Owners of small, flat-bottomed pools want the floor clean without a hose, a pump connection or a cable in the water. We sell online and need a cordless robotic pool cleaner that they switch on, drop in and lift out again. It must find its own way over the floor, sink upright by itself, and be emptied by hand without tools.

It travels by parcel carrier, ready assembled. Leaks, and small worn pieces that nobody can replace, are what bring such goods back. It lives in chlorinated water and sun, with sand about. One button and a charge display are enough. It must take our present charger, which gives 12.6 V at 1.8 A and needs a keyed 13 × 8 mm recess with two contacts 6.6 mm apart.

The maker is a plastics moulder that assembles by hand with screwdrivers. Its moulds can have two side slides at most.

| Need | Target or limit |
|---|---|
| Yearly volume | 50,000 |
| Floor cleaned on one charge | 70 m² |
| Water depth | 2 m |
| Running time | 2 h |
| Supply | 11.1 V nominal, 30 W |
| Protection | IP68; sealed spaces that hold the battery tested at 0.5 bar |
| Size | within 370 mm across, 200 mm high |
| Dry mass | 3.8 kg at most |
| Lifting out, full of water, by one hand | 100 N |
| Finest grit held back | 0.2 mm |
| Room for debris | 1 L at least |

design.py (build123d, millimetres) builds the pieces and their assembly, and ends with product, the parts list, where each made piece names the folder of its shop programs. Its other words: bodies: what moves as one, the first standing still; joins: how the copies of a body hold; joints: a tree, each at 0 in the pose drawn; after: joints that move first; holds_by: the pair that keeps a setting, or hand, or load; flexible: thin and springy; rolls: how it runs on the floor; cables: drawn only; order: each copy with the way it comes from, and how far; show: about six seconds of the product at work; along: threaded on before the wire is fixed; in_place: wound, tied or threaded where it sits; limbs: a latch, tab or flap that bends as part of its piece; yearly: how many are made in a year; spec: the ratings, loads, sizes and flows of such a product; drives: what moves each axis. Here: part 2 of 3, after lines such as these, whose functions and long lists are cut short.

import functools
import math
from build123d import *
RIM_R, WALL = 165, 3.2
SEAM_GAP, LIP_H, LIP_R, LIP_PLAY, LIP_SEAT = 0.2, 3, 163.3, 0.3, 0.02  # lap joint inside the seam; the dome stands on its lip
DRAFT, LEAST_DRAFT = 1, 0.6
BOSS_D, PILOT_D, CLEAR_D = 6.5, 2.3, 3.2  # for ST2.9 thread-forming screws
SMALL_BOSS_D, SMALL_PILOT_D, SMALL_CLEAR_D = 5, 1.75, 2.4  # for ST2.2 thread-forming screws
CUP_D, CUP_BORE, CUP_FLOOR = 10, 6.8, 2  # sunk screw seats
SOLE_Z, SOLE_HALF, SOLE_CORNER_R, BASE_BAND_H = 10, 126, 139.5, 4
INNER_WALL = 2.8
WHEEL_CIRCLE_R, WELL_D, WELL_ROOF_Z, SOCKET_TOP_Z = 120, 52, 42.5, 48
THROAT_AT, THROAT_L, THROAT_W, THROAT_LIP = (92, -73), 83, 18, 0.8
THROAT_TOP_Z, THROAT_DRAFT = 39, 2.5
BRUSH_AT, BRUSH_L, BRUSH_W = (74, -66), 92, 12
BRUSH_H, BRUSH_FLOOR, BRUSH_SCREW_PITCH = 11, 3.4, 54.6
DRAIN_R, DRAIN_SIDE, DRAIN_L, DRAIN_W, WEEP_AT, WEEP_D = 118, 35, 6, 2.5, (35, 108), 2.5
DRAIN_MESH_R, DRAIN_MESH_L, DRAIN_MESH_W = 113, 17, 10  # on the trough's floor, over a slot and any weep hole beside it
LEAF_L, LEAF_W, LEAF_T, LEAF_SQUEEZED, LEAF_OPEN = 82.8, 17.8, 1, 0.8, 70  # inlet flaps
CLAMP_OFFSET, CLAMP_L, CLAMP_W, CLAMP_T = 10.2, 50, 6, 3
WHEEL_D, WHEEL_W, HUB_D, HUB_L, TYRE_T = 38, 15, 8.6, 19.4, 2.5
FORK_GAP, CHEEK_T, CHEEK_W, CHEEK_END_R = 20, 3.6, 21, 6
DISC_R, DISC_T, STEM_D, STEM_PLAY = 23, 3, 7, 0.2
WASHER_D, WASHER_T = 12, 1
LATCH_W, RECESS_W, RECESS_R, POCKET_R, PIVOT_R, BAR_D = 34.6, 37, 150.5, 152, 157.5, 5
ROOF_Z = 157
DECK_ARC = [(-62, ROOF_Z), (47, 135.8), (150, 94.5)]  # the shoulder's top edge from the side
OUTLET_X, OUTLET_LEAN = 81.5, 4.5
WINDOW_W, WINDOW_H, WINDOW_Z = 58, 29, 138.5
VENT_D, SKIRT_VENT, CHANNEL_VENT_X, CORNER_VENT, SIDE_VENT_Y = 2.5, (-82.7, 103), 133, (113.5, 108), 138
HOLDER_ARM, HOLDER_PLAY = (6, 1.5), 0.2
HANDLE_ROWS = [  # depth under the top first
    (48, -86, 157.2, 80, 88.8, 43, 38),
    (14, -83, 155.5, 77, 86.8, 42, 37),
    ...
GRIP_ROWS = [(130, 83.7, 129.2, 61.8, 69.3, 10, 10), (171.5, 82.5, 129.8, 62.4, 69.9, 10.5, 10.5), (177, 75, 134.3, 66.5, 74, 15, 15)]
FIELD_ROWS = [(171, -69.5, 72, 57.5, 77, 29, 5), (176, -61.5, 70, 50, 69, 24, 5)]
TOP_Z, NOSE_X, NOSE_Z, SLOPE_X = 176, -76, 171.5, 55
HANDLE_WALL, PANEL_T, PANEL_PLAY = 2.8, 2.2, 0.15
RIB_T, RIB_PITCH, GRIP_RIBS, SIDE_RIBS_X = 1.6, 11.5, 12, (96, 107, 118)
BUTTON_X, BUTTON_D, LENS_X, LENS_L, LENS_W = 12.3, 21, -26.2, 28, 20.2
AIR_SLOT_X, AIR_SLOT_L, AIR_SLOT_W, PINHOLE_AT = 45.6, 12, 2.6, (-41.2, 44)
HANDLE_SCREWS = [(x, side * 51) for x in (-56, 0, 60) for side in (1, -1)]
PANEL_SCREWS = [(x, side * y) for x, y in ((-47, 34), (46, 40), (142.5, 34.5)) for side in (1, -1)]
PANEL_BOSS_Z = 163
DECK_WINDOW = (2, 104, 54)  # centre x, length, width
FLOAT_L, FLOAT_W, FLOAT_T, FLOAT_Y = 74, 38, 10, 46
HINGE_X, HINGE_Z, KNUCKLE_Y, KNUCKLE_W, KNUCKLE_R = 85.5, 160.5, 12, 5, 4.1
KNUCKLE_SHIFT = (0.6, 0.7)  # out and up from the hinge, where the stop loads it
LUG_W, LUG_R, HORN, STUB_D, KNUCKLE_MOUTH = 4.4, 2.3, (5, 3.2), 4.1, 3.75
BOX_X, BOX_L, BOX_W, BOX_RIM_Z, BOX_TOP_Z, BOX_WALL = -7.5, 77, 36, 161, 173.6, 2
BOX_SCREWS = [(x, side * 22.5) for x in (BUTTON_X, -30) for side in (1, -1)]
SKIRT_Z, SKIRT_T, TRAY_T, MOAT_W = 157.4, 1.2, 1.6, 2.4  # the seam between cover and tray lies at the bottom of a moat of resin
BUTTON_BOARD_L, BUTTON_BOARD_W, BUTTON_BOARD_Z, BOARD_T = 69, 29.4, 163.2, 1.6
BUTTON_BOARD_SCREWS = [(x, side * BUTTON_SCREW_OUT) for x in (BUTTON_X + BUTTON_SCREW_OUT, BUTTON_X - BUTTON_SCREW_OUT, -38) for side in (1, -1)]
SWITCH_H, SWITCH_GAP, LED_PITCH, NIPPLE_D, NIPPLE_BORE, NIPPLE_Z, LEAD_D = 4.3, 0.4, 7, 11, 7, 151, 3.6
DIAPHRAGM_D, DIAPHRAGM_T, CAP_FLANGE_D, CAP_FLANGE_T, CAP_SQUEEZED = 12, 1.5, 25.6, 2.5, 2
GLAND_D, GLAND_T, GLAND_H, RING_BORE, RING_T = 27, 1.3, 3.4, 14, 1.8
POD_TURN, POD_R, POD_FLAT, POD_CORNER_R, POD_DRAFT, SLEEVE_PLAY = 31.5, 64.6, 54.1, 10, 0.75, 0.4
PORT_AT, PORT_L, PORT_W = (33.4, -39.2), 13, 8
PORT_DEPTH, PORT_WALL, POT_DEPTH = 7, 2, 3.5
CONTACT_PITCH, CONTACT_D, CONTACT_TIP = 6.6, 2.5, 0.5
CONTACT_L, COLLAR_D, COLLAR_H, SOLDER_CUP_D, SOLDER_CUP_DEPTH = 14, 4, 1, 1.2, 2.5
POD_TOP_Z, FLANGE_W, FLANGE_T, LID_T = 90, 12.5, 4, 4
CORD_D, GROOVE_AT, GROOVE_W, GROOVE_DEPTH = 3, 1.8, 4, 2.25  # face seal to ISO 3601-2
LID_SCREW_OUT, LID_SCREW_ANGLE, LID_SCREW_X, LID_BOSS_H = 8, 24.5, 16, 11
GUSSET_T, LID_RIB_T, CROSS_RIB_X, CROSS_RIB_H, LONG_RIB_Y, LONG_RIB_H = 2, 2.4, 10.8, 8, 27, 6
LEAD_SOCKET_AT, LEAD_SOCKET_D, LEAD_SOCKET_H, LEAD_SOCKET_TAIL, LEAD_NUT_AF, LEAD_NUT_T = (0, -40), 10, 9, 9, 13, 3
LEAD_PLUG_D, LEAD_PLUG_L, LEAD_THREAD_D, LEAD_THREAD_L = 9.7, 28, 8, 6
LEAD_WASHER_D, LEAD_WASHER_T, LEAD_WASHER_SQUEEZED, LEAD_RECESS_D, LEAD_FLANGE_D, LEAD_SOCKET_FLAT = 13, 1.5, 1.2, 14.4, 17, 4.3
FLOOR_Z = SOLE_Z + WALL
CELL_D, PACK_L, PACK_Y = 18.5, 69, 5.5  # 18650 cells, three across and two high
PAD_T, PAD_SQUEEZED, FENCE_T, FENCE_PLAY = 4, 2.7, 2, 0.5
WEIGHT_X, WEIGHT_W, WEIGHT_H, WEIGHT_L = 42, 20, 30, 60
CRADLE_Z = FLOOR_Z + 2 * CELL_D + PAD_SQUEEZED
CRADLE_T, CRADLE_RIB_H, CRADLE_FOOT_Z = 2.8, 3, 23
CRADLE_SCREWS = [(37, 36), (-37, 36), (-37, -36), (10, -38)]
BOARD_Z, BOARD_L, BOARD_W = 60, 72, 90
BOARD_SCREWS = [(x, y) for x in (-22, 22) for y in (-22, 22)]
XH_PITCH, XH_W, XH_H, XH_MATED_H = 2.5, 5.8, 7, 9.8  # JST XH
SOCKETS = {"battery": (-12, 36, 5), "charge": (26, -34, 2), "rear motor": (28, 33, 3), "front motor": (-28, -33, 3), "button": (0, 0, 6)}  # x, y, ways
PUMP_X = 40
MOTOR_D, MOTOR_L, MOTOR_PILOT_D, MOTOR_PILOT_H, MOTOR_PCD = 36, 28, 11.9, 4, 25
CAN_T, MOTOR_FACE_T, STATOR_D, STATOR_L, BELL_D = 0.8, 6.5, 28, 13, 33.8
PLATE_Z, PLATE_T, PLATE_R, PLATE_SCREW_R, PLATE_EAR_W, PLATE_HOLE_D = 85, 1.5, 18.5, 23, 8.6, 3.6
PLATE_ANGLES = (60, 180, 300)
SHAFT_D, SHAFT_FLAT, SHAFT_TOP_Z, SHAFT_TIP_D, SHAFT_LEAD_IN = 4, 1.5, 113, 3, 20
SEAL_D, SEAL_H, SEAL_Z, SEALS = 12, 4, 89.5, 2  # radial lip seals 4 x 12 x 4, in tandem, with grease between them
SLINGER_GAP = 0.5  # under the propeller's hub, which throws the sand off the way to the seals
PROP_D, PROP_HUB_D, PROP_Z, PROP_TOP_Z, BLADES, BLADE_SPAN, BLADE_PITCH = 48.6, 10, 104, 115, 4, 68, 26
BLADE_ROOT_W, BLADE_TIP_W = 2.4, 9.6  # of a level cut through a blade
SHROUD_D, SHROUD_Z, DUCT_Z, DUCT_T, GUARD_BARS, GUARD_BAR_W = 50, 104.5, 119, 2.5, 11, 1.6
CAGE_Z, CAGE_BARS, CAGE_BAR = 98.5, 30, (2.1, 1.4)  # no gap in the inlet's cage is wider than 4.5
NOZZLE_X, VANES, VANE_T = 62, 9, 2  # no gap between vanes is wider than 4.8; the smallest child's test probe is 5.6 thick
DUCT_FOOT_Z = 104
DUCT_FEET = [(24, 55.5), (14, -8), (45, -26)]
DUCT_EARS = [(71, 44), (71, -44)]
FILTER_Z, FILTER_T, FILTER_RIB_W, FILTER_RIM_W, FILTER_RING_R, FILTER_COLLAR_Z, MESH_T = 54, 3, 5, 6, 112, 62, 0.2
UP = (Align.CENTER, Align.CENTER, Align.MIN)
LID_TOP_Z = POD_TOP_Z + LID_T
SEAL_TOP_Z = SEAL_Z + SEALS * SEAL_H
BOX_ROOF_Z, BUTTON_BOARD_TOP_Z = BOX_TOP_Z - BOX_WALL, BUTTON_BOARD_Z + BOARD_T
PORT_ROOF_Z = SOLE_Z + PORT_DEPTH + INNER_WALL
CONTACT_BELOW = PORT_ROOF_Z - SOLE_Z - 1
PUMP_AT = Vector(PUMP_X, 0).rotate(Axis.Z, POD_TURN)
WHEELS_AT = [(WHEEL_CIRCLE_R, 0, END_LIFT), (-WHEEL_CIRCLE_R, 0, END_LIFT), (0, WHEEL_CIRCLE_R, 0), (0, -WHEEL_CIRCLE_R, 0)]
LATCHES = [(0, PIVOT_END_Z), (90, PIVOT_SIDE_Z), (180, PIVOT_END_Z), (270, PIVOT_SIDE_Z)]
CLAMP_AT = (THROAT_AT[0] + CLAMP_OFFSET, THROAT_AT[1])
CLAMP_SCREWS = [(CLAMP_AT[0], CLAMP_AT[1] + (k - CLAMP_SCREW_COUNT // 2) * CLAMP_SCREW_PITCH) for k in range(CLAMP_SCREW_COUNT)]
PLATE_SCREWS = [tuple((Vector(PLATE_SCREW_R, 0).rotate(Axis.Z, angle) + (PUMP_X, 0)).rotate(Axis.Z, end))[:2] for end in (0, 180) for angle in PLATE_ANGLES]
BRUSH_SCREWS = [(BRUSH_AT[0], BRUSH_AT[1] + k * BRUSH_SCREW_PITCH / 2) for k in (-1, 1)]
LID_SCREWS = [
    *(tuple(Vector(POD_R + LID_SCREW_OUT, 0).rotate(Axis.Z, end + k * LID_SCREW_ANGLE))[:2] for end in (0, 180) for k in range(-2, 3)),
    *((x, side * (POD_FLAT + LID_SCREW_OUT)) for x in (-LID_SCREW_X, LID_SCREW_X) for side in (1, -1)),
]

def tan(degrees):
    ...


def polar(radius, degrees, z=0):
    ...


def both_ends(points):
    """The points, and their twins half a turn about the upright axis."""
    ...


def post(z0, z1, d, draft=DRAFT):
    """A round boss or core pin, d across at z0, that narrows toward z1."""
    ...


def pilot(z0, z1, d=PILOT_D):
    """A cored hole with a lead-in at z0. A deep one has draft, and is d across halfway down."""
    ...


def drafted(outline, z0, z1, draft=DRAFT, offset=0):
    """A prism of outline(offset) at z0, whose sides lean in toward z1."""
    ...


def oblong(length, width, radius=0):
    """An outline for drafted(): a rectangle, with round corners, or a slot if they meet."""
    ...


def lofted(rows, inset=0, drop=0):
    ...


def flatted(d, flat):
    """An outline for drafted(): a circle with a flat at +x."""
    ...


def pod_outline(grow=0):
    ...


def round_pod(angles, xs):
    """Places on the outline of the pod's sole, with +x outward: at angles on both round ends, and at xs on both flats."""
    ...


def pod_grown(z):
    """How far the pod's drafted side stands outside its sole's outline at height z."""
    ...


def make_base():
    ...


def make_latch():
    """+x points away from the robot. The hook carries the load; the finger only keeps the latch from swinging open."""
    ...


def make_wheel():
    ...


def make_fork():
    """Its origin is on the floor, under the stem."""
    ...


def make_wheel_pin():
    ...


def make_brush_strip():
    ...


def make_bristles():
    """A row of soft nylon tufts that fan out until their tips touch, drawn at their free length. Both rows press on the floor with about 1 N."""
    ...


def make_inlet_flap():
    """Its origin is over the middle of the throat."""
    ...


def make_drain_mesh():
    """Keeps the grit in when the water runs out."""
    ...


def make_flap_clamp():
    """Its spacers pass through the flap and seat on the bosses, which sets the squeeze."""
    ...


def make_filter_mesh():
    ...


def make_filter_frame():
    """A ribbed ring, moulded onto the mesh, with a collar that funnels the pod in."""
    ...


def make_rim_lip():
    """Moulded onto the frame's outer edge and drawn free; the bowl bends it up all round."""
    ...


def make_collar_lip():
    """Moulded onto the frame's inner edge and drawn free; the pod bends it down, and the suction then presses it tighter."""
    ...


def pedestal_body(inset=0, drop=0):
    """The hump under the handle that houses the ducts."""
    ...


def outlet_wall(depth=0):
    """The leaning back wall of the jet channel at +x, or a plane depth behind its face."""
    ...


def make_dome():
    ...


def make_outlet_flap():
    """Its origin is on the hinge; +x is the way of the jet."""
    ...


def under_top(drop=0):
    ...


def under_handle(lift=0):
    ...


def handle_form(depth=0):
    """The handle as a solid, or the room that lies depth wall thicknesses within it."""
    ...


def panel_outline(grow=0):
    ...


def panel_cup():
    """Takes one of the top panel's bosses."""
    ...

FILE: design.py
@functools.cache
def make_handle():
    grip_x = (GRIP_ROWS[0][2] + HANDLE_ROWS[1][2]) / 2
    with BuildPart() as inside:
        # Ribs across the hollow grip
        with Locations((grip_x + 4, 0)):
            with GridLocations(0, RIB_PITCH, 1, GRIP_RIBS):
                add(drafted(oblong(46, RIB_T), TOP_Z, DECK_ARC[1][1], LEAST_DRAFT))
        with Locations(*((x, side * 80) for x in SIDE_RIBS_X for side in (1, -1))):
            add(drafted(oblong(RIB_T, 26), TOP_Z, DECK_ARC[1][1], LEAST_DRAFT))
        add(under_handle(2), mode=Mode.SUBTRACT)
        with Locations(*HANDLE_SCREWS):
            add(post(ROOF_Z, TOP_Z, BOSS_D, -DRAFT))
        with Locations(*PANEL_SCREWS):
            add(post(PANEL_BOSS_Z - CUP_FLOOR, TOP_Z, CUP_D, -DRAFT))
        # In the grip the screw seats reach from rib to rib
        with Locations(*PANEL_SCREWS[-2:]):
            add(drafted(oblong(CUP_D + 0.4, RIB_PITCH), PANEL_BOSS_Z - CUP_FLOOR, TOP_Z, -DRAFT))
        add(handle_form(0.5), mode=Mode.INTERSECT)
    with BuildPart() as panel_seat:
        extrude(panel_outline(PANEL_PLAY), amount=TOP_Z + 5, dir=(0, 0, 1))
        add(under_top(PANEL_T), mode=Mode.SUBTRACT)
    with BuildPart() as knuckle:
        with BuildSketch(Plane.XZ):
            with Locations((HINGE_X, HINGE_Z)):
                with Locations(KNUCKLE_SHIFT):
                    Circle(KNUCKLE_R)
                    Rectangle(KNUCKLE_R + 1.4, 2 * KNUCKLE_R, align=(Align.MAX, Align.CENTER))
                Circle(STUB_D / 2 + 0.1, mode=Mode.SUBTRACT)
                Polygon((-KNUCKLE_MOUTH / 2, 0), (-KNUCKLE_MOUTH / 2, -1.6), (-2.5, -KNUCKLE_R), (2.5, -KNUCKLE_R), (KNUCKLE_MOUTH / 2, -1.6), (KNUCKLE_MOUTH / 2, 0), align=None, mode=Mode.SUBTRACT)
        extrude(amount=KNUCKLE_W / 2, both=True)
    with BuildPart() as handle:
        add(handle_form())
        add(handle_form(1), mode=Mode.SUBTRACT)
        add(inside.part)
        add([under_handle(SEAM_GAP), pedestal_body(-0.4), panel_seat.part], mode=Mode.SUBTRACT)
        with Locations((DECK_WINDOW[0], 0)):
            add(drafted(oblong(*DECK_WINDOW[1:], 5), PANEL_BOSS_Z, TOP_Z), mode=Mode.SUBTRACT)
        with Locations(*HANDLE_SCREWS):
            add(pilot(ROOF_Z, TOP_Z), mode=Mode.SUBTRACT)
        with Locations(*PANEL_SCREWS):
            add([panel_cup(), post(ROOF_Z, TOP_Z, CLEAR_D, 0)], mode=Mode.SUBTRACT)
        with Locations(*(Rot(0, 0, end) * Pos(0, side * KNUCKLE_Y) for end in (0, 180) for side in (1, -1))):
            add(knuckle.part)
    return handle.part


def panel_form(drop=0):
    """All under the panel's face: a margin that falls toward the nose round a level field."""
    with BuildPart() as form:
        add(under_top(drop))
        add(lofted(FIELD_ROWS, drop / 4, drop))
    return form.part


@functools.cache
def make_top_panel():
    with BuildPart() as panel:
        extrude(panel_outline(), amount=TOP_Z + 5, dir=(0, 0, 1))
        add(panel_form(), mode=Mode.INTERSECT)
        add(panel_form(PANEL_T), mode=Mode.SUBTRACT)
        with Locations(*PANEL_SCREWS, *BOX_SCREWS):
            add(post(PANEL_BOSS_Z, TOP_Z - 1, BOSS_D - 0.6, -DRAFT))
            add(pilot(PANEL_BOSS_Z, TOP_Z - PANEL_T), mode=Mode.SUBTRACT)
        with BuildSketch(Plane.XY.offset(TOP_Z)):
            with Locations((BUTTON_X, 0)):
                Circle(BUTTON_D / 2 + 0.3)
            with Locations((LENS_X, 0)):
                SlotOverall(LENS_L + 0.6, LENS_W + 0.6)
            with Locations((AIR_SLOT_X, 0)):
                RectangleRounded(AIR_SLOT_L, AIR_SLOT_W, 0.8)
            with Locations(PINHOLE_AT, (PINHOLE_AT[0], -PINHOLE_AT[1])):
                Circle(VENT_D / 2)
        extrude(amount=-PANEL_T - 0.5, mode=Mode.SUBTRACT)
    return panel.part


def box_outline(grow=0):
    return oblong(BOX_L, BOX_W, 7)(grow).moved(Pos(BOX_X, 0))


def make_lens_cover():
    """The clear top of the switch box; its oval stands through the panel over three LEDs."""
    oval = oblong(LENS_L, LENS_W, LENS_W / 2)
    with BuildPart() as cover:
        add(drafted(box_outline, BOX_RIM_Z, BOX_TOP_Z))
        with Locations((LENS_X, 0)):
            add(drafted(oval, BOX_TOP_Z, TOP_Z + 1.2))
        fillet(cover.faces().sort_by(Axis.Z)[-1].edges(), 2.2)
        with BuildSketch(Plane.XY.offset(BOX_RIM_Z)):
            with Locations(*((x, 0) for x, y in BOX_SCREWS if y > 0)):
                SlotCenterToCenter(2 * BOX_SCREWS[0][1], 8, rotation=90)
            with Locations(*BOX_SCREWS):
                Circle(CLEAR_D / 2, mode=Mode.SUBTRACT)
        extrude(amount=PANEL_BOSS_Z - BOX_RIM_Z)
        # The skirt is the moat's outer wall, and the step inside it seats the tray
        add(drafted(box_outline, BOX_RIM_Z, SKIRT_Z))
        add(drafted(box_outline, BOX_RIM_Z, SKIRT_Z, -DRAFT, -SKIRT_T), mode=Mode.SUBTRACT)
        add(drafted(box_outline, BOX_RIM_Z, BOX_ROOF_Z, DRAFT, -BOX_WALL), mode=Mode.SUBTRACT)
        with Locations((LENS_X, 0)):
            add(drafted(oval, BOX_ROOF_Z, TOP_Z + 1.2 - BOX_WALL, 3, -BOX_WALL), mode=Mode.SUBTRACT)
        # The button's gland, tied to the four bosses round it
        with Locations((BUTTON_X, 0)):
            add(post(BOX_ROOF_Z, BOX_ROOF_Z - GLAND_H, GLAND_D + 2 * GLAND_T))
            add([post(BOX_ROOF_Z, BOX_ROOF_Z - GLAND_H, GLAND_D, -DRAFT), post(BOX_ROOF_Z, BOX_TOP_Z, BUTTON_D + 0.4, 0)], mode=Mode.SUBTRACT)
        with Locations(*BUTTON_BOARD_SCREWS):
            add(post(BUTTON_BOARD_TOP_Z, BOX_ROOF_Z, SMALL_BOSS_D, -DRAFT))
            add(pilot(BUTTON_BOARD_TOP_Z, BOX_ROOF_Z - 0.7, SMALL_PILOT_D), mode=Mode.SUBTRACT)
    return cover.part


def make_switch_tray():
    """Shuts the box from below. The moat and the lead's cup both open downward, and are filled with the box upside down."""
    floor = BOX_RIM_Z - TRAY_T
    with BuildPart() as tray:
        add(drafted(box_outline, BOX_RIM_Z, floor, DRAFT, -SKIRT_T - 0.05))
        add(drafted(box_outline, floor, SKIRT_Z, DRAFT, -SKIRT_T - MOAT_W))
        add(drafted(box_outline, floor, SKIRT_Z, -DRAFT, -2 * SKIRT_T - MOAT_W), mode=Mode.SUBTRACT)
        add(post(floor, NIPPLE_Z, NIPPLE_D))
        add(post(floor, NIPPLE_Z, NIPPLE_BORE, -DRAFT), mode=Mode.SUBTRACT)
        add(pilot(floor, BOX_RIM_Z, LEAD_D + 0.05), mode=Mode.SUBTRACT)
    return tray.part


def make_seam_potting():
    floor = BOX_RIM_Z - TRAY_T
    with BuildPart() as resin:
        add(drafted(box_outline, floor, SKIRT_Z + 0.1, -DRAFT, -SKIRT_T))
        add(drafted(box_outline, floor, SKIRT_Z + 0.1, DRAFT, -SKIRT_T - MOAT_W + 0.03), mode=Mode.SUBTRACT)
    return resin.part


def make_lead_potting():
    with BuildPart() as resin:
        add(post(BOX_RIM_Z - TRAY_T, NIPPLE_Z + 0.3, NIPPLE_BORE - 0.06, -DRAFT))
        add(post(BOX_RIM_Z, NIPPLE_Z, LEAD_D + 0.1, 0), mode=Mode.SUBTRACT)
    return resin.part


def make_button():
    """A silicone cap, drawn free; the ring squeezes its flange by a fifth against the inside of the lens cover.

    Only its middle yields, so that 2 m of water put 1 N on a switch that needs 2.6 N.
    """
    r, hollow, rim, foot = BUTTON_D / 2, DIAPHRAGM_D / 2, CAP_FLANGE_D / 2, BOX_ROOF_Z - CAP_SQUEEZED
    tip, flange, top = BUTTON_BOARD_TOP_Z + SWITCH_H + SWITCH_GAP, foot + CAP_FLANGE_T, TOP_Z + 1
    with BuildPart() as button:
        with BuildSketch(Plane.XZ) as section:
            Polygon((0, tip), (2, tip), (2.5, top - DIAPHRAGM_T), (hollow - 0.2, top - DIAPHRAGM_T), (hollow, foot), (rim, foot), (rim, flange), (r, flange), (r, top), (0, top), align=None)
            fillet(section.vertices().group_by(Axis.Y)[-1].sort_by(Axis.X)[-1], 0.9)
        revolve(axis=Axis.Z)
    return button.part


def make_button_ring():
    """Stands on the board between four screws, which draw the board onto its bosses and so set the squeeze of the button's flange."""
    top = BOX_ROOF_Z - CAP_SQUEEZED
    with BuildPart() as ring:
        add(post(BUTTON_BOARD_TOP_Z, top, GLAND_D - 0.2))
        chamfer(ring.edges().sort_by(Axis.Z)[-1], 0.3)
        add(post(BUTTON_BOARD_TOP_Z, top - RING_T, GLAND_D - 0.2 - 2 * RING_T), mode=Mode.SUBTRACT)
        add(post(BUTTON_BOARD_TOP_Z, top, RING_BORE, 0), mode=Mode.SUBTRACT)
    return ring.part


def make_button_board():
    with BuildPart() as board:
        with BuildSketch():
            with Locations((BOX_X, 0)):
                RectangleRounded(BUTTON_BOARD_L, BUTTON_BOARD_W, 3)
            with Locations(*BUTTON_BOARD_SCREWS):
                Circle(SMALL_CLEAR_D / 2, mode=Mode.SUBTRACT)
        extrude(amount=BOARD_T)
    return board.part


def make_float():
    with BuildPart() as pad:
        with BuildSketch():
            RectangleRounded(FLOAT_L, FLOAT_W, 6)
            with Locations((0, HANDLE_SCREWS[0][1] - FLOAT_Y)):
                Circle(FLOAT_T / 2, mode=Mode.SUBTRACT)
        extrude(amount=FLOAT_T)
    return pad.part


# Pod


def port_outline(grow=0):
    return oblong(PORT_L, PORT_W, 1.5)(grow).moved(Pos(PORT_AT))


def make_pod():
    pack_w, fence = 3 * CELL_D, FENCE_PLAY + FENCE_T / 2
    with BuildPart() as pod:
        add(drafted(pod_outline, SOLE_Z, POD_TOP_Z - FLANGE_T, -POD_DRAFT))
        fillet(pod.faces().sort_by(Axis.Z)[0].edges(), 1.2)
        add(drafted(pod_outline, POD_TOP_Z, POD_TOP_Z - FLANGE_T, DRAFT, FLANGE_W))
        with Locations(*LID_SCREWS):
            add(post(POD_TOP_Z - FLANGE_T, POD_TOP_Z - LID_BOSS_H, BOSS_D + 0.3))
        # Gussets carry the flange across the groove: one to each boss, and deep ones between, which also hold the filter's collar down
        with Locations(*round_pod([k * LID_SCREW_ANGLE for k in range(-2, 3)], (-LID_SCREW_X, LID_SCREW_X))):
            add(drafted(oblong(LID_SCREW_OUT - 2, GUSSET_T), POD_TOP_Z - FLANGE_T, POD_TOP_Z - LID_BOSS_H + 0.5).moved(Pos(LID_SCREW_OUT / 2 - 1, 0)))
        with Locations(*round_pod([(k + 0.5) * LID_SCREW_ANGLE for k in range(-2, 2)], (-2 * LID_SCREW_X + 2, 0, 2 * LID_SCREW_X - 2))):
            add(drafted(oblong(FLANGE_W - 0.5, GUSSET_T), POD_TOP_Z - FLANGE_T, FILTER_COLLAR_Z + HOLDER_PLAY, LEAST_DRAFT).moved(Pos(FLANGE_W / 2 - 0.5, 0)))
        with Locations(*LID_SCREWS):
            add(pilot(POD_TOP_Z, POD_TOP_Z - LID_BOSS_H), mode=Mode.SUBTRACT)
        add(drafted(pod_outline, FLOOR_Z, POD_TOP_Z, -POD_DRAFT, -WALL), mode=Mode.SUBTRACT)
        with BuildSketch(Plane.XY.offset(POD_TOP_Z)):
            add(pod_outline(GROOVE_AT + GROOVE_W / 2))
            add(pod_outline(GROOVE_AT - GROOVE_W / 2), mode=Mode.SUBTRACT)
        extrude(amount=-GROOVE_DEPTH, mode=Mode.SUBTRACT)
        # Fences for the battery and the weights, and bosses for the cradle
        with Locations(*((0, PACK_Y + side * (PACK_L / 2 + fence)) for side in (1, -1))):
            add(drafted(oblong(10, FENCE_T), FLOOR_Z, FLOOR_Z + 8))
        for side in (1, -1):
            with Locations((side * (pack_w / 2 + WEIGHT_X - WEIGHT_W / 2) / 2, 0)):
                with GridLocations(0, 30, 1, 2):
                    add(drafted(oblong(WEIGHT_X - WEIGHT_W / 2 - pack_w / 2 - 2 * FENCE_PLAY, FENCE_T), FLOOR_Z, FLOOR_Z + 12))
            with Locations((side * (WEIGHT_X + WEIGHT_W / 2 + fence), 0)):
                add(drafted(oblong(FENCE_T, 24), FLOOR_Z, FLOOR_Z + 8))
            with Locations(*((side * (WEIGHT_X + 4), end * (WEIGHT_L / 2 + fence)) for end in (1, -1))):
                add(drafted(oblong(8, FENCE_T), FLOOR_Z, FLOOR_Z + 8))
        with Locations(*CRADLE_SCREWS):
            add(post(FLOOR_Z, CRADLE_FOOT_Z, BOSS_D))
            add(pilot(CRADLE_FOOT_Z, FLOOR_Z), mode=Mode.SUBTRACT)
        # Charging recess, with a key between the pins and a well for the potting
        add(drafted(port_outline, FLOOR_Z, PORT_ROOF_Z + POT_DEPTH, DRAFT, PORT_WALL))
        add(drafted(port_outline, SOLE_Z, SOLE_Z + PORT_DEPTH), mode=Mode.SUBTRACT)
        add(drafted(port_outline, PORT_ROOF_Z, PORT_ROOF_Z + POT_DEPTH, -DRAFT), mode=Mode.SUBTRACT)
        with Locations((PORT_AT[0], PORT_AT[1] - PORT_W / 2)):
            add(drafted(oblong(1.4, 3.4), SOLE_Z + PORT_DEPTH, SOLE_Z + 0.5))
        with Locations(PORT_AT):
            with GridLocations(CONTACT_PITCH, 0, 2, 1):
                add(post(SOLE_Z + 1, PORT_ROOF_Z, CONTACT_D - 0.02, 0), mode=Mode.SUBTRACT)
    return pod.part


def lid_feet():
    """Where the ducts stand on the lid."""
    return [tuple(Vector(x, y).rotate(Axis.Z, -POD_TURN))[:2] for x, y in both_ends(DUCT_FEET)]


def make_pod_lid():
    plate_top, inner = PLATE_Z + PLATE_T, pod_grown(POD_TOP_Z) - WALL - 0.2
    with BuildPart() as lid:
        add(drafted(pod_outline, POD_TOP_Z, LID_TOP_Z, DRAFT, FLANGE_W))
        # Spigot that centres it in the pod, and ribs against the water's pressure
        add(drafted(pod_outline, POD_TOP_Z, POD_TOP_Z - 3, 5, inner))
        add(drafted(pod_outline, POD_TOP_Z, POD_TOP_Z - 3, -2, inner - 2), mode=Mode.SUBTRACT)
        with GridLocations(0, 2 * LONG_RIB_Y, 1, 2):
            add(drafted(oblong(110.5, LID_RIB_T), POD_TOP_Z, POD_TOP_Z - LONG_RIB_H))
        with GridLocations(2 * CROSS_RIB_X, 0, 2, 1):
            add(drafted(oblong(LID_RIB_T, 102), POD_TOP_Z, POD_TOP_Z - CROSS_RIB_H))
        with Locations(*LID_SCREWS):
            add(post(POD_TOP_Z, LID_TOP_Z, CLEAR_D, 0), mode=Mode.SUBTRACT)
        # A flat keeps the lead's socket from turning; its flange seats on the lid, round the recess that sets the washer's squeeze
        with Locations(LEAD_SOCKET_AT):
            add(drafted(flatted(LEAD_SOCKET_D, LEAD_SOCKET_FLAT), POD_TOP_Z, LID_TOP_Z, 0, 0.12), mode=Mode.SUBTRACT)
            add(post(LID_TOP_Z, LID_TOP_Z - LEAD_WASHER_SQUEEZED, LEAD_RECESS_D), mode=Mode.SUBTRACT)
        # Each bore takes two seals, and alone centres its motor's pilot
        with GridLocations(2 * PUMP_X, 0, 2, 1):
            add([post(POD_TOP_Z, plate_top, SEAL_D + 5), post(LID_TOP_Z, SEAL_TOP_Z + 1.5, SEAL_D + 5, 2)])
            add(post(SEAL_TOP_Z + 1.5, PROP_Z - SLINGER_GAP, SEAL_D + 3.5, 35))
            add([post(plate_top, SEAL_TOP_Z, SEAL_D + 0.02, LEAST_DRAFT), post(plate_top, plate_top + 0.5, SEAL_D + 0.7, 45)], mode=Mode.SUBTRACT)
            add(post(SEAL_TOP_Z, PROP_Z, SHAFT_D + 1.2, LEAST_DRAFT), mode=Mode.SUBTRACT)
        with Locations(*PLATE_SCREWS):
            add([post(POD_TOP_Z, plate_top, BOSS_D), post(LID_TOP_Z, plate_top + 11, BOSS_D)])
            add(pilot(plate_top, plate_top + 9), mode=Mode.SUBTRACT)
        with Locations(*lid_feet()):
            add(post(LID_TOP_Z, DUCT_FOOT_Z, BOSS_D + 0.3))
            add(pilot(DUCT_FOOT_Z, LID_TOP_Z), mode=Mode.SUBTRACT)
    return lid.part


def make_pod_ring():
    path = pod_outline(GROOVE_AT).outer_wire()
    with BuildPart() as ring:
        with BuildSketch(Plane(path @ 0, z_dir=path % 0)):
            Circle(CORD_D / 2)
        sweep(path=path)
    return ring.part


def make_charging_pin():
    """Its origin is under the collar; the wire is soldered into the cup at the top."""
    top = CONTACT_L - CONTACT_BELOW
    with BuildPart() as pin:
        add(post(-CONTACT_BELOW, top, CONTACT_D, 0))
        chamfer(pin.edges().sort_by(Axis.Z)[0], CONTACT_TIP)
        Cylinder(COLLAR_D / 2, COLLAR_H, align=UP)
        with Locations((0, 0, top)):
            Hole(SOLDER_CUP_D / 2, SOLDER_CUP_DEPTH)
    return pin.part


def make_pin_potting():
    with BuildPart() as resin:
        add(drafted(oblong(PORT_L, PORT_W, 1.5), 0, POT_DEPTH - 0.5, -DRAFT, -0.03))
        with GridLocations(CONTACT_PITCH, 0, 2, 1):
            add([post(0, COLLAR_H, COLLAR_D + 0.06, 0), post(0, POT_DEPTH, CONTACT_D + 0.06, 0)], mode=Mode.SUBTRACT)
    return resin.part


def make_battery():
    """Six 18650 cells and their protection board in a shrink sleeve."""
    with BuildPart() as pack:
        with BuildSketch(Plane.XZ):
            with Locations((0, CELL_D)):
                with GridLocations(CELL_D, CELL_D, 3, 2):
                    Circle(CELL_D / 2 - 0.01)
                Rectangle(2 * CELL_D, 2 * CELL_D - 3)
                Rectangle(3 * CELL_D - 3, CELL_D)
        extrude(amount=PACK_L / 2, both=True)
    return pack.part


def make_battery_pad():
    with BuildPart() as pad:
        with BuildSketch():
            RectangleRounded(2 * CELL_D + 10, PACK_L - 10, 4)
        extrude(amount=PAD_T)
    return pad.part


def make_weight():
    with BuildPart() as weight:
        Box(WEIGHT_W, WEIGHT_L, WEIGHT_H)
    return weight.part


def cradle_cup():
    return post(CRADLE_FOOT_Z + CUP_FLOOR, CRADLE_Z + CRADLE_T, CUP_BORE, -LEAST_DRAFT)


def make_cradle():
    """Presses the battery to the pod's floor through its pad, covers the weights and carries the main board."""
    top = CRADLE_Z + CRADLE_T
    with BuildPart() as cradle:
        with BuildSketch(Plane.XY.offset(CRADLE_Z)):
            RectangleRounded(2 * WEIGHT_X + WEIGHT_W, WEIGHT_L, 6)
            for x, y in CRADLE_SCREWS:
                with Locations((x, y / 2)):
                    SlotCenterToCenter(abs(y), CUP_D + 4, rotation=90)
            with Locations((0, PACK_Y)):
                RectangleRounded(2 * CRADLE_SCREWS[0][0], PACK_L - 4, 3)
        extrude(amount=CRADLE_T)
        for side in (1, -1):
            with Locations((side * WEIGHT_X, 0)):
                with GridLocations(0, 20, 1, 3):
                    add(drafted(oblong(WEIGHT_W - 2, RIB_T), CRADLE_Z, FLOOR_Z + WEIGHT_H + FENCE_PLAY))
            with Locations((side * (1.5 * CELL_D + FENCE_PLAY + FENCE_T / 2), 0)):
                add(drafted(oblong(FENCE_T, WEIGHT_L - 4), CRADLE_Z, CRADLE_Z - 14))
            # Ribs against the pad's push, clear of the motors
            with Locations((0, side * BOARD_SCREWS[-1][1])):
                add(drafted(oblong(2 * WEIGHT_X, RIB_T), top, top + CRADLE_RIB_H))
            with Locations((side * 14, 0)):
                add(drafted(oblong(RIB_T, 2 * BOARD_SCREWS[-1][1]), top, top + CRADLE_RIB_H))
        with Locations(*CRADLE_SCREWS):
            add(post(CRADLE_FOOT_Z, CRADLE_Z, CUP_D, -LEAST_DRAFT))
            add([cradle_cup(), post(CRADLE_FOOT_Z, top, CLEAR_D, 0)], mode=Mode.SUBTRACT)
        with Locations(*BOARD_SCREWS):
            add(post(top, BOARD_Z, SMALL_BOSS_D))
            add(pilot(BOARD_Z, BOARD_Z - 5.6, SMALL_PILOT_D), mode=Mode.SUBTRACT)
    return cradle.part


def make_main_board():
    with BuildPart() as board:
        with BuildSketch():
            RectangleRounded(BOARD_L, BOARD_W, 4)
            with GridLocations(2 * PUMP_X, 0, 2, 1):
                Circle(MOTOR_D / 2 + 1.5, mode=Mode.SUBTRACT)
            with Locations(*BOARD_SCREWS):
                Circle(SMALL_CLEAR_D / 2, mode=Mode.SUBTRACT)
        extrude(amount=BOARD_T)
    return board.part


def make_header(ways):
    length = (ways - 1) * XH_PITCH + 4.9
    with BuildPart() as header:
        Box(length, XH_W, XH_H, align=UP)
        with Locations((0, 0, 2)):
            Box(length - 1.6, XH_W - 1.6, XH_H, align=UP, mode=Mode.SUBTRACT)
            with Locations((0, -XH_W / 2)):
                Box(1.6, 2, XH_H, align=UP, mode=Mode.SUBTRACT)
    return header.part


def make_plug(ways):
    length = (ways - 1) * XH_PITCH + 3.3
    with BuildPart() as plug:
        with Locations((0, 0, 2)):
            Box(length, XH_W - 1.55, XH_MATED_H - 2, align=UP)  # grips by 0.05
            with Locations((0, -XH_W / 2 + 0.6)):
                Box(1.4, 1, XH_MATED_H - 2, align=UP)
        with Locations((0, 0, XH_MATED_H - 0.8)):
            Box(length + 1.6, XH_W - 1.6, 0.8, align=UP)
    return plug.part

# Pumps


def make_motor_plate():
    """One for each motor. It floats on its screws until the motor's pilot has found the seals' bore."""
    with BuildPart() as plate:
        with BuildSketch() as blank:
            Circle(PLATE_R)
            for angle in PLATE_ANGLES:
                SlotCenterPoint(polar(PLATE_SCREW_R / 2, angle), polar(PLATE_SCREW_R, angle), PLATE_EAR_W)
            fillet([v for v in blank.vertices() if abs(Vector(v).length - PLATE_R) < 0.01 and v.X < PLATE_R - 0.01], 2)
            Circle(MOTOR_PILOT_D / 2 + 0.1, mode=Mode.SUBTRACT)
            with GridLocations(0, MOTOR_PCD, 1, 2):
                Circle(CLEAR_D / 2 + 0.1, mode=Mode.SUBTRACT)
            with Locations(*(polar(PLATE_SCREW_R, angle) for angle in PLATE_ANGLES)):
                Circle(PLATE_HOLE_D / 2, mode=Mode.SUBTRACT)
        extrude(amount=PLATE_T)
    return plate.part


def make_motor():
    """Can, face and the tube that carries both ball bearings and the stator. Its origin is the middle of the mounting face."""
    stator_top = -MOTOR_FACE_T - 2.5
    with BuildPart() as motor:
        add(post(0, -MOTOR_L, MOTOR_D, 0))
        chamfer(motor.edges().filter_by(GeomType.CIRCLE), 0.8)
        Cylinder(MOTOR_PILOT_D / 2, MOTOR_PILOT_H, align=UP)
        chamfer(motor.edges().sort_by(Axis.Z)[-1], 0.4)
        add(post(-MOTOR_FACE_T, 1.2 - MOTOR_L, MOTOR_D - 2 * CAN_T, 0), mode=Mode.SUBTRACT)
        add([post(-MOTOR_FACE_T, stator_top - STATOR_L - 2.5, MOTOR_PILOT_D, 0), post(stator_top, stator_top - STATOR_L, STATOR_D, 0)])
        add(post(MOTOR_PILOT_H, 1.2 - MOTOR_L, SHAFT_D + 0.04, 0), mode=Mode.SUBTRACT)
        with GridLocations(0, MOTOR_PCD, 1, 2):
            add(post(0, -6, 3, 0), mode=Mode.SUBTRACT)
    return motor.part


def make_motor_rotor():
    """Bell with its magnets, and hardened shaft with a flat and an M2 hole. The tip and the flat's end are ramps that lead the seals' lips on."""
    top, flat, bell = SHAFT_TOP_Z - PLATE_Z, PROP_Z - SLINGER_GAP - PLATE_Z, 1.4 - MOTOR_L
    r, lead_in = SHAFT_D / 2, (SHAFT_D - SHAFT_TIP_D) / 2 / tan(SHAFT_LEAD_IN)
    with BuildPart() as rotor:
        add(post(bell, -MOTOR_FACE_T - 2, BELL_D, 0))
        add(post(bell + 2, -MOTOR_FACE_T, STATOR_D + 0.5, 0), mode=Mode.SUBTRACT)
        add([post(bell, top - lead_in, SHAFT_D, 0), post(top - lead_in, top, SHAFT_D, SHAFT_LEAD_IN)])
        with BuildSketch(Plane.XZ):
            Polygon((SHAFT_FLAT, flat), (r + 1, flat - (r + 1 - SHAFT_FLAT) / tan(SHAFT_LEAD_IN)), (r + 1, top + 1), (SHAFT_FLAT, top + 1), align=None)
        extrude(amount=SHAFT_D, both=True, mode=Mode.SUBTRACT)
        add(post(top, top - 6, 2, 0), mode=Mode.SUBTRACT)
    return rotor.part


def make_shaft_seal():
    r, lip = SEAL_D / 2, SHAFT_D / 2
    with BuildPart() as seal:
        with BuildSketch(Plane.XZ):
            Polygon((lip, 0), (r, 0), (r, SEAL_H), (r - 1, SEAL_H), (r - 1, 1.2), (lip + 1.2, 1.2), (lip + 1.4, SEAL_H - 0.5), (lip + 0.5, SEAL_H - 0.5), (lip, SEAL_H - 1.3), (lip + 0.4, 1), align=None)
        revolve(axis=Axis.Z)
    return seal.part


def screw_sweep(section):
    """A level section, wound up the blades' helix to past both ends of the hub."""
    rise, foot = 16, (PROP_TOP_Z - PROP_Z) / 2 - 8
    turn = -360 * rise / BLADE_PITCH
    return Solid.extrude_linear_with_rotation(section.rotate(Axis.Z, -turn / 2).moved(Pos(0, 0, foot)), (0, 0, foot), (0, 0, rise), turn)


def sector(radius, span, z0, z1):
    return Solid.make_cylinder(radius, z1 - z0, Plane((0, 0, z0)), span).rotate(Axis.Z, -span / 2)


def under_blade(radius):
    """All under the middle of the blade at +x, out to radius."""
    wedge = Face(Wire.make_polygon([polar(2.6, 0), *(polar(PROP_D, a) for a in (0, -60, -120)), polar(2.6, -120), polar(2.6, -60)]))
    return screw_sweep(wedge).intersect(sector(radius, 360 / BLADES - 10, -1, PROP_TOP_Z - PROP_Z - 0.1)).solid()


def make_propeller():
    """Left-handed: turning counter-clockwise from above, it lifts the water and tightens its screw."""
    height = PROP_TOP_Z - PROP_Z
    with BuildSketch() as section:
        Polygon((3, -BLADE_ROOT_W / 2), (PROP_D / 2 + 1, -BLADE_TIP_W / 2), (PROP_D / 2 + 1, BLADE_TIP_W / 2), (3, BLADE_ROOT_W / 2), align=None)
    with BuildPart() as blade:
        add(screw_sweep(section.face()))
        add(sector(PROP_D / 2, BLADE_SPAN, -5, height + 5), mode=Mode.INTERSECT)
        add(post(0.3, height - 0.3, 2 * PROP_D, 0), mode=Mode.INTERSECT)
    # Under each blade the hub's draft runs the other way
    root = post(0, height, PROP_HUB_D + 0.2, -LEAST_DRAFT) & under_blade(PROP_HUB_D)
    with BuildPart() as propeller:
        add(post(0, height, PROP_HUB_D, LEAST_DRAFT))
        for k in range(BLADES):
            add(root.rotate(Axis.Z, 360 * k / BLADES))
            add(blade.part.rotate(Axis.Z, 360 * k / BLADES))
        seat, drive_bore = SHAFT_TOP_Z - PROP_Z, flatted(SHAFT_D, SHAFT_FLAT)
        add([drafted(drive_bore, seat, seat - 3, 0, 0.02), drafted(drive_bore, seat - 3, 0, -LEAST_DRAFT, 0.02)], mode=Mode.SUBTRACT)
        add([post(0, 0.6, SHAFT_D + 0.8, 45), post(0, height, 2.2, 0)], mode=Mode.SUBTRACT)
    return propeller.part


def duct_outline(grow=0):
    """From the shroud to the nozzle, which runs along +x to the outlet."""
    r, half, touch, knee = SHROUD_D / 2 + 0.4, WINDOW_W / 2 + 0.5, [], []
    for side in (1, -1):
        corner = Vector(NOZZLE_X, side * half)
        way, across = corner - PUMP_AT, Vector(0, side)
        normal = way.normalized().rotate(Axis.Z, side * math.degrees(math.acos(r / way.length)))
        touch.append(PUMP_AT + normal * (r + grow))
        knee.append(corner + (normal + across) * (grow / (1 + normal.dot(across))))
    with BuildSketch(mode=Mode.PRIVATE) as sketch:
        with BuildLine():
            ThreePointArc(touch[0], PUMP_AT - (r + grow, 0), touch[1])
            Polyline(touch[1], knee[1], (OUTLET_X + 10 + grow, knee[1].Y), (OUTLET_X + 10 + grow, knee[0].Y), knee[0], touch[0])
        make_face()
    return sketch.face()


def duct_cup():
    return post(DUCT_FOOT_Z + CUP_FLOOR, DUCT_Z + DUCT_T, CUP_BORE, -DRAFT)


def make_duct():
    """Inlet cage, shroud, guard and the chamber that turns the water toward the outlet; the dome's roof closes it."""
    floor, top = DUCT_Z + DUCT_T, ROOF_Z - WALL - 0.2
    with BuildPart() as duct:
        with BuildSketch(Plane.XY.offset(DUCT_Z)):
            add(duct_outline(DUCT_T + 0.5))
            for x, y in DUCT_FEET + DUCT_EARS:
                inward = (Vector(x, 0) - (x, y) if x > NOZZLE_X else PUMP_AT - (x, y)).normalized() * 8
                SlotCenterPoint(inward + (x, y), (x, y), CUP_D + 3)
        extrude(amount=DUCT_T)
        add(drafted(duct_outline, floor, top, LEAST_DRAFT, DUCT_T))
        add(drafted(duct_outline, floor, top, -LEAST_DRAFT), mode=Mode.SUBTRACT)
        # Vanes, which aim the jet the way the wheels roll and keep fingers from the propeller
        with Locations((NOZZLE_X + 9, 0)):
            with GridLocations(0, (WINDOW_W + 1 + VANE_T) / (VANES + 1), 1, VANES):
                add(drafted(oblong(20, VANE_T, VANE_T / 2), floor, top, LEAST_DRAFT))
        split(bisect_by=outlet_wall(WALL + 0.2), keep=Keep.BOTTOM)
        with Locations(PUMP_AT):
            add(post(DUCT_Z, SHROUD_Z, SHROUD_D + 2 * DUCT_T + 0.4))
            add([post(floor, SHROUD_Z, SHROUD_D - 0.2, -LEAST_DRAFT), post(SHROUD_Z, SHROUD_Z + 1.5, SHROUD_D + 1.4, 35)], mode=Mode.SUBTRACT)
            with PolarLocations(SHROUD_D / 2 + 2.05, CAGE_BARS):
                add(drafted(oblong(*CAGE_BAR), CAGE_Z, DUCT_Z, -LEAST_DRAFT))
        with BuildSketch(Plane.XY.offset(DUCT_Z)):
            with Locations(PUMP_AT):
                Circle(PROP_HUB_D / 2 + 2)
                with PolarLocations(SHROUD_D / 4 + 2, GUARD_BARS):
                    Rectangle(SHROUD_D / 2 - 2, GUARD_BAR_W)
                Circle(PROP_HUB_D / 2 - 0.5, mode=Mode.SUBTRACT)
        extrude(amount=DUCT_T)
        with Locations(*DUCT_FEET):
            add(post(DUCT_FOOT_Z, DUCT_Z, CUP_D, -DRAFT))
            add(duct_cup(), mode=Mode.SUBTRACT)
        with Locations(*DUCT_FEET, *DUCT_EARS):
            add(post(DUCT_FOOT_Z, floor, CLEAR_D, 0), mode=Mode.SUBTRACT)
    return duct.part


# Standard parts


def make_screw(d, length, head_d, head_h, pointed=True):
    with BuildPart() as screw:
        Cylinder(head_d / 2, head_h, align=UP)
        fillet(screw.edges().sort_by(Axis.Z)[-1], 0.45 * head_h)
        add(post(0, 0.8 * d * pointed - length, d, 0))
        if pointed:
            add(post(0.8 * d - length, -length, d, 26))
        with BuildSketch(Plane.XY.offset(head_h)):
            Rectangle(0.5 * head_d, 0.13 * head_d)
            Rectangle(0.13 * head_d, 0.5 * head_d)
        extrude(amount=-0.55 * head_h, mode=Mode.SUBTRACT)
    return screw.part


def make_washer(bore, outside, thickness):
    with BuildPart() as washer:
        Cylinder(outside / 2, thickness, align=UP)
        Cylinder(bore / 2, thickness, align=UP, mode=Mode.SUBTRACT)
    return washer.part


def make_lead_socket():
    """Its origin is under the flange. Below the washer its thread has a flat."""
    with BuildPart() as socket:
        with BuildSketch():
            RegularPolygon(LEAD_NUT_AF / 2, 6, major_radius=False)
        extrude(amount=4)
        add([post(0, 1.5, LEAD_FLANGE_D, 0), post(-LEAD_SOCKET_TAIL, LEAD_SOCKET_H, LEAD_SOCKET_D, 0)])
        with Locations((LEAD_SOCKET_FLAT, 0, -LEAD_WASHER_SQUEEZED)):
            Box(LEAD_SOCKET_D, LEAD_SOCKET_D, LEAD_SOCKET_TAIL, align=(Align.MIN, Align.CENTER, Align.MAX), mode=Mode.SUBTRACT)
        add(post(LEAD_SOCKET_H, LEAD_SOCKET_H - LEAD_THREAD_L - 1, LEAD_THREAD_D, 0), mode=Mode.SUBTRACT)
    return socket.part


def make_lead_nut():
    with BuildPart() as nut:
        with BuildSketch():
            RegularPolygon(LEAD_NUT_AF / 2, 6, major_radius=False)
            Circle(LEAD_SOCKET_D / 2, mode=Mode.SUBTRACT)
        extrude(amount=LEAD_NUT_T)
    return nut.part


def make_lead_plug():
    """Coupling screw, moulded body and the boot that relieves the lead. Its origin is on the socket's face."""
    with BuildPart() as plug:
        add([post(-LEAD_THREAD_L, 0, LEAD_THREAD_D, 0), post(0, 7, LEAD_PLUG_D, 0)])
        add([post(7, LEAD_PLUG_L - 9, LEAD_PLUG_D - 0.7, 0), post(LEAD_PLUG_L - 9, LEAD_PLUG_L, LEAD_PLUG_D - 2, 7)])
    return plug.part


# Where the copies stand

POD = Rot(0, 0, POD_TURN)
ENDS = [Rot(0, 0, 0), Rot(0, 0, 180)]
PUMPS = [POD * end * Pos(PUMP_X, 0) for end in ENDS]
WELLS = [Pos(*at) for at in WHEELS_AT]
DRAIN_MESHES = [Rot(0, 0, angle) * Pos(DRAIN_MESH_R, side * DRAIN_SIDE, FLOOR_Z) for angle in (0, 90, 180, 270) for side in (1, -1)]
AXLES = [well * Pos(0, 0, WHEEL_D / 2) * Rot(90, 0, 0) for well in WELLS]
PINS = [axle * Rot(180 * (k in (0, 2)), 0, 0) * Pos(0, 0, FORK_GAP / 2 + CHEEK_T - 0.2) for k, axle in enumerate(AXLES)]
CONTACTS = [POD * Pos(PORT_AT[0] + side * CONTACT_PITCH / 2, PORT_AT[1], PORT_ROOF_Z) for side in (1, -1)]
HEADERS = {name: POD * Pos(x, y, BOARD_Z + BOARD_T) for name, (x, y, ways) in SOCKETS.items()}


def down(points, z):
    """Places of screws that are driven from above."""
    return [Pos(x, y, z) for x, y in points]


def up(points, z):
    """Places of screws that are driven from below."""
    return [Pos(x, y, z) * Rot(180, 0, 0) for x, y in points]


if __name__ == "__main__":
    long_screw, screw, small_screw = make_screw(2.9, 13, 5.5, 2.4), make_screw(2.9, 9.5, 5.5, 2.4), make_screw(2.2, 6.5, 4.2, 1.8)
    clamp_screw, motor_screw, propeller_screw = make_screw(2.2, 9.5, 4.2, 1.8), make_screw(3, 6, 5.6, 2.4, False), make_screw(2, 6, 4, 1.6, False)
    latch, wheel, fork, wheel_pin, fork_washer = make_latch(), make_wheel(), make_fork(), make_wheel_pin(), make_washer(CLEAR_D, WASHER_D, WASHER_T)
    brush_strip, bristles, inlet_flap, flap_clamp = make_brush_strip(), make_bristles(), make_inlet_flap(), make_flap_clamp()
    outlet_flap, foam_float, duct, charging_pin, weight = make_outlet_flap(), make_float(), make_duct(), make_charging_pin(), make_weight()
    motor, motor_rotor, shaft_seal, propeller = make_motor(), make_motor_rotor(), make_shaft_seal(), make_propeller()
    motor_plate, motor_header, motor_plug, drain_mesh = make_motor_plate(), make_header(3), make_plug(3), make_drain_mesh()
    assembly = Compound(children=[
        Location() * make_base(),  # Base-1
        *[place * drain_mesh for place in DRAIN_MESHES],  # Drain mesh
        *[Rot(0, 0, angle) * Pos(PIVOT_R, 0, z) * latch for angle, z in LATCHES],  # Latch
        *[well * fork for well in WELLS],  # Fork
        *[place * wheel for place in AXLES],  # Wheel
        *[place * wheel_pin for place in PINS],  # Wheel pin
        *[well * Pos(0, 0, SOCKET_TOP_Z + STEM_PLAY) * fork_washer for well in WELLS],  # Fork washer
        *[well * Pos(0, 0, SOCKET_TOP_Z + STEM_PLAY + WASHER_T) * screw for well in WELLS],  # Fork screw
        *[end * Pos(*BRUSH_AT, SOLE_Z) * brush_strip for end in ENDS],  # Brush strip
        *[end * Pos(*BRUSH_AT, SOLE_Z) * bristles for end in ENDS],  # Bristles
        *[place * screw for place in down(both_ends(BRUSH_SCREWS), SOLE_Z + BRUSH_H + INNER_WALL)],  # Brush screw
        *[end * Pos(*THROAT_AT, THROAT_TOP_Z) * inlet_flap for end in ENDS],  # Inlet flap
        *[end * Pos(*CLAMP_AT, THROAT_TOP_Z + LEAF_SQUEEZED) * flap_clamp for end in ENDS],  # Flap clamp
        *[place * clamp_screw for place in down(both_ends(CLAMP_SCREWS), THROAT_TOP_Z + LEAF_SQUEEZED + CLAMP_T)],  # Clamp screw
        Pos(0, 0, FILTER_Z) * make_filter_frame(),  # Filter frame-1
        Pos(0, 0, FILTER_Z) * make_filter_mesh(),  # Filter mesh-1
        Pos(0, 0, FILTER_Z) * make_rim_lip(),  # Rim lip-1
        Pos(0, 0, FILTER_Z) * make_collar_lip(),  # Collar lip-1
        POD * make_pod(),  # Pod-1
        *[place * charging_pin for place in CONTACTS],  # Charging pin
        POD * Pos(*PORT_AT, PORT_ROOF_Z) * make_pin_potting(),  # Pin potting-1
        *[POD * end * Pos(WEIGHT_X, 0, FLOOR_Z + WEIGHT_H / 2) * weight for end in ENDS],  # Weight
        POD * Pos(0, PACK_Y, FLOOR_Z) * make_battery(),  # Battery-1
        POD * Pos(0, PACK_Y, CRADLE_Z - PAD_T) * make_battery_pad(),  # Battery pad-1
        POD * make_cradle(),  # Cradle-1
        *[POD * place * screw for place in down(CRADLE_SCREWS, CRADLE_FOOT_Z + CUP_FLOOR)],  # Cradle screw
        POD * Pos(0, 0, BOARD_Z) * make_main_board(),  # Main board-1
        *[POD * place * small_screw for place in down(BOARD_SCREWS, BOARD_Z + BOARD_T)],  # Board screw
        HEADERS["battery"] * make_header(5),  # Battery socket-1
        HEADERS["battery"] * make_plug(5),  # Battery plug-1
        HEADERS["charge"] * make_header(2),  # Charge socket-1
        HEADERS["charge"] * make_plug(2),  # Charge plug-1
        HEADERS["button"] * make_header(6),  # Button socket-1
        HEADERS["button"] * make_plug(6),  # Button plug-1
        *[HEADERS[name] * motor_header for name in ("rear motor", "front motor")],  # Motor socket
        *[HEADERS[name] * motor_plug for name in ("rear motor", "front motor")],  # Motor plug
        POD * Pos(0, 0, POD_TOP_Z - GROOVE_DEPTH / 2) * make_pod_ring(),  # Pod O-ring-1
        POD * make_pod_lid(),  # Pod lid-1
        *[POD * place * long_screw for place in down(LID_SCREWS, LID_TOP_Z)],  # Lid screw
        POD * Pos(*LEAD_SOCKET_AT, LID_TOP_Z - (LEAD_WASHER_SQUEEZED + LEAD_WASHER_T) / 2) * make_washer(LEAD_SOCKET_D, LEAD_WASHER_D, LEAD_WASHER_T),  # Sealing washer-1
        POD * Pos(*LEAD_SOCKET_AT, LID_TOP_Z) * make_lead_socket(),  # Lead socket-1
        POD * Pos(*LEAD_SOCKET_AT, POD_TOP_Z - LEAD_NUT_T) * make_lead_nut(),  # Lead nut-1
        POD * Pos(*LEAD_SOCKET_AT, LID_TOP_Z + LEAD_SOCKET_H) * make_lead_plug(),  # Lead plug-1
        *[pump * Pos(0, 0, SEAL_Z + k * SEAL_H) * shaft_seal for k in range(SEALS) for pump in PUMPS],  # Shaft seal
        *[pump * Pos(0, 0, PLATE_Z) * motor_plate for pump in PUMPS],  # Motor plate
        *[POD * place * screw for place in up(PLATE_SCREWS, PLATE_Z)],  # Plate screw
        *[pump * Pos(0, 0, PLATE_Z) * motor for pump in PUMPS],  # Motor
        *[pump * Pos(0, 0, PLATE_Z) * motor_rotor for pump in PUMPS],  # Motor rotor
        *[pump * Pos(0, side * MOTOR_PCD / 2, PLATE_Z + PLATE_T) * motor_screw for pump in PUMPS for side in (1, -1)],  # Motor screw
        *[pump * Pos(0, 0, PROP_Z) * propeller for pump in PUMPS],  # Propeller
        *[pump * Pos(0, 0, PROP_TOP_Z) * propeller_screw for pump in PUMPS],  # Propeller screw
        *[end * duct for end in ENDS],  # Duct
        *[place * screw for place in down(both_ends(DUCT_FEET), DUCT_FOOT_Z + CUP_FLOOR)],  # Duct screw
        *[place * long_screw for place in up(both_ends(DUCT_EARS), DUCT_Z)],  # Hanger screw
        Location() * make_dome(),  # Dome-1
        Location() * make_handle(),  # Handle-1
        *[place * long_screw for place in up(HANDLE_SCREWS, ROOF_Z - WALL)],  # Handle screw
        Location() * make_top_panel(),  # Top panel-1
        *[place * screw for place in up(PANEL_SCREWS, PANEL_BOSS_Z - CUP_FLOOR)],  # Panel screw
        Pos(BUTTON_X, 0) * make_button(),  # Button-1
        Pos(BUTTON_X, 0) * make_button_ring(),  # Button ring-1
        Location() * make_lens_cover(),  # Lens cover-1
        Location() * make_switch_tray(),  # Switch tray-1
        Location() * make_lead_potting(),  # Lead potting-1
        Location() * make_seam_potting(),  # Seam potting-1
        Pos(0, 0, BUTTON_BOARD_Z) * make_button_board(),  # Button board-1
        *[place * small_screw for place in up(BUTTON_BOARD_SCREWS, BUTTON_BOARD_Z)],  # Button board screw
        *[place * screw for place in up(BOX_SCREWS, BOX_RIM_Z)],  # Box screw
        *[end * Pos(0, FLOAT_Y, ROOF_Z) * foam_float for end in ENDS],  # Float
        *[end * Pos(HINGE_X, 0, HINGE_Z) * Rot(0, -OUTLET_LEAN, 0) * outlet_flap for end in ENDS],  # Outlet flap
    ])


def copies(name, count):
    return [f"{name}-{k + 1}" for k in range(count)]


def made(folder, material, finish, **more):
    return {"folder": folder, "material": material, "finish": finish, **more}


def xyz(place, x=0, y=0, z=0):
    return [round(v, 2) for v in (place * Pos(x, y, z)).position]


def way(place, x=0, y=0, z=0):
    return [round(v, 3) for v in (place * Pos(x, y, z)).position - place.position]


def thread(male, d, pitch, start, end):
    return {"male": male, "d": d, "pitch": pitch, "from": list(start), "to": list(end)}


def put(names, source, travel, **more):
    return {"put": [names] if isinstance(names, str) else names, "from": source, "travel": travel, **more}


def wire(d, colour, *points):
    """A lead through (place, heading) pairs in the pod's own frame."""
    return {"d": d, "finish": f"{colour} plastic", "through": [["frame", xyz(POD, *at), way(POD, *heading)] for at, heading in points]}


def plug_pin(socket, number):
    x, y, ways = SOCKETS[socket]
    return (x + (number - (ways + 1) / 2) * XH_PITCH, y, BOARD_Z + BOARD_T + XH_MATED_H), (0, 0, -1)


def pod_wires():
    """The leads from the lid lie in loops of 140 mm, so that it stands on edge beside the open pod while they are plugged in."""
    wires, rise = [], BOARD_Z + BOARD_T + XH_MATED_H
    for number, colour in enumerate(("red", "red", "white", "black", "black"), 1):
        (x, y, z), _ = end = plug_pin("battery", number)
        edge = BOARD_W / 2 + 2.5
        wires.append(wire(1.6, colour, ((x, PACK_Y + PACK_L / 2, 36), (0, 1, 0)), ((x, edge, 44), (0, 0, 1)), ((x, edge, rise), (0, 0, 1)), ((x, (edge + y) / 2, rise + (edge - y) / 2), (0, -1, 0)), end))
    for number, colour in ((1, "red"), (2, "black")):
        (x, y, z), _ = end = plug_pin("charge", number)
        pin, edge = (PORT_AT[0] + (number - 1.5) * CONTACT_PITCH, PORT_AT[1], SOLE_Z + 1 + CONTACT_L), -BOARD_W / 2 - 2
        wires.append(wire(1.6, colour, (pin, (0, 0, 1)), ((x, edge, CRADLE_Z), (0, 0, 1)), ((x, edge, rise), (0, 0, 1)), ((x, (edge + y) / 2, rise + (y - edge) / 2), (0, 1, 0)), end))
    for socket, side in (("rear motor", 1), ("front motor", -1)):
        for k, colour in enumerate(("yellow", "blue", "green")):
            (x, y, z), _ = end = plug_pin(socket, 2 + side * (k - 1))
            bend, turn, lane, near, far, out = 5 + 2 * k, 5, 6, -24, 42, polar(1, 200)
            can, pin = out * MOTOR_D / 2 + (PUMP_X, 0), abs(x)
            loop = [(can.X, can.Y, out.X, out.Y), (lane + 2 * turn, near + 8, 0, -1), (lane + 2 * turn, near, 0, -1), (lane + turn, near - turn, -1, 0), (lane, near, 0, 1),
                    (lane, far, 0, 1), (lane + turn, far + turn, 1, 0), (pin - turn, far + turn, 1, 0), (pin, far, 0, -1), (pin, abs(y) + bend - 0.1, 0, -1)]
            wires.append(wire(1.6, colour, *(((side * u, side * v, rise + bend), (side * du, side * dv, 0)) for u, v, du, dv in loop), end))
    # The six-core ribbon from the lid's socket; d is its thickness
    (x, y), tail, bend, fold = LEAD_SOCKET_AT, LID_TOP_Z - LEAD_SOCKET_TAIL, 3.4, 38
    high, low = tail - bend, rise + bend
    wires.append(wire(1, "grey", ((x, y, tail), BELOW), ((x, y + bend, high), (0, 1, 0)), ((x, fold, high), (0, 1, 0)), ((x, fold + bend, (high + low) / 2), BELOW),
                      ((x, fold, low), (0, -1, 0)), ((x, bend, low), (0, -1, 0)), ((*SOCKETS["button"][:2], rise), BELOW)))
    return wires


def button_lead():
    """From the switch box out along the gap between the ducts, and back over into the plug on the lid: 230 mm, which let the pod down well clear of the dome."""
    (x, y), bend, lane, far, low = LEAD_SOCKET_AT, 11, 4, 46, 123
    high, plug = low + 2 * bend, LID_TOP_Z + LEAD_SOCKET_H + LEAD_PLUG_L
    out, back = (0, 1, 0), (0, -1, 0)
    return wire(LEAD_D, "black", ((0, 0, BUTTON_BOARD_Z), BELOW), ((0, 0, low + bend), BELOW), ((0, bend, low), out), ((lane, far, low), out), ((lane, far + bend, low + bend), ABOVE),
                ((lane, far, high), back), ((lane, 0, high), back), ((x, y + bend, high), back), ((x, y, high - bend), BELOW), ((x, y, plug), BELOW))


ABOVE, BELOW = [0, 0, 1], [0, 0, -1]
GREY, BLACK, CYAN = "#4b4d50 plastic", "#1c1d1f plastic", "#3cc8ec plastic"
# At 3000 rpm the back EMF is 9.7 V. The rated 0.06 N m takes 2.05 A (11.1 V, 23 W), and the bridge's limit of 2.3 A gives a peak of 0.068 N m.
MOTOR_KT, MOTOR_OHMS, MOTOR_LIMIT_A = 0.031, 0.65, 2.3
MOTOR_NAME = f"outer-rotor brushless motor 36 x 28 in a can, 12 V 30 W, 3000 rpm, {MOTOR_KT} N m/A, {MOTOR_OHMS} ohm, two ball bearings, 4 mm stainless shaft ground at 52 HRC"
LONG_SCREW, SCREW, SMALL_SCREW, CLAMP_SCREW = ({"bought": f"TAPPING {size}", "material": "stainless steel 316"} for size in ("2.9x13", "2.9x9.5", "2.2x6.5", "2.2x9.5"))
PLUGS = {"Battery": 5, "Charge": 2, "Button": 6, "Motor": 3}
PLUG_COPIES = ["Battery {}-1", "Charge {}-1", "Button {}-1", "Motor {}-1", "Motor {}-2"]
END_NAMES, WHEEL_NAMES = ["rear", "front"], ["rear", "front", "left", "right"]
LATCH_NAMES = ["rear latch", "left latch", "front latch", "right latch"]
LATCH_PLACES = [Rot(0, 0, angle) * Pos(PIVOT_R, 0, z) for angle, z in LATCHES]
LEAF_ROOT, DETENT_BEND, FINGER_BEND = CLAMP_OFFSET - CLAMP_W / 2 - 1.2, 4, 3.7
CAP_R, PLUNGER_R, CAP_BEND = DIAPHRAGM_D / 2 - 1, 2.8, 7.5

product = {
    "name": "Cordless robotic pool cleaner",
    "yearly": 50000,
    "pieces": {
        "Base": made("base", "ASA", "#333437 plastic"),
        "Latch": made("latch", "acetal (POM)", BLACK),
        "Fork": made("fork", "acetal (POM)", BLACK),
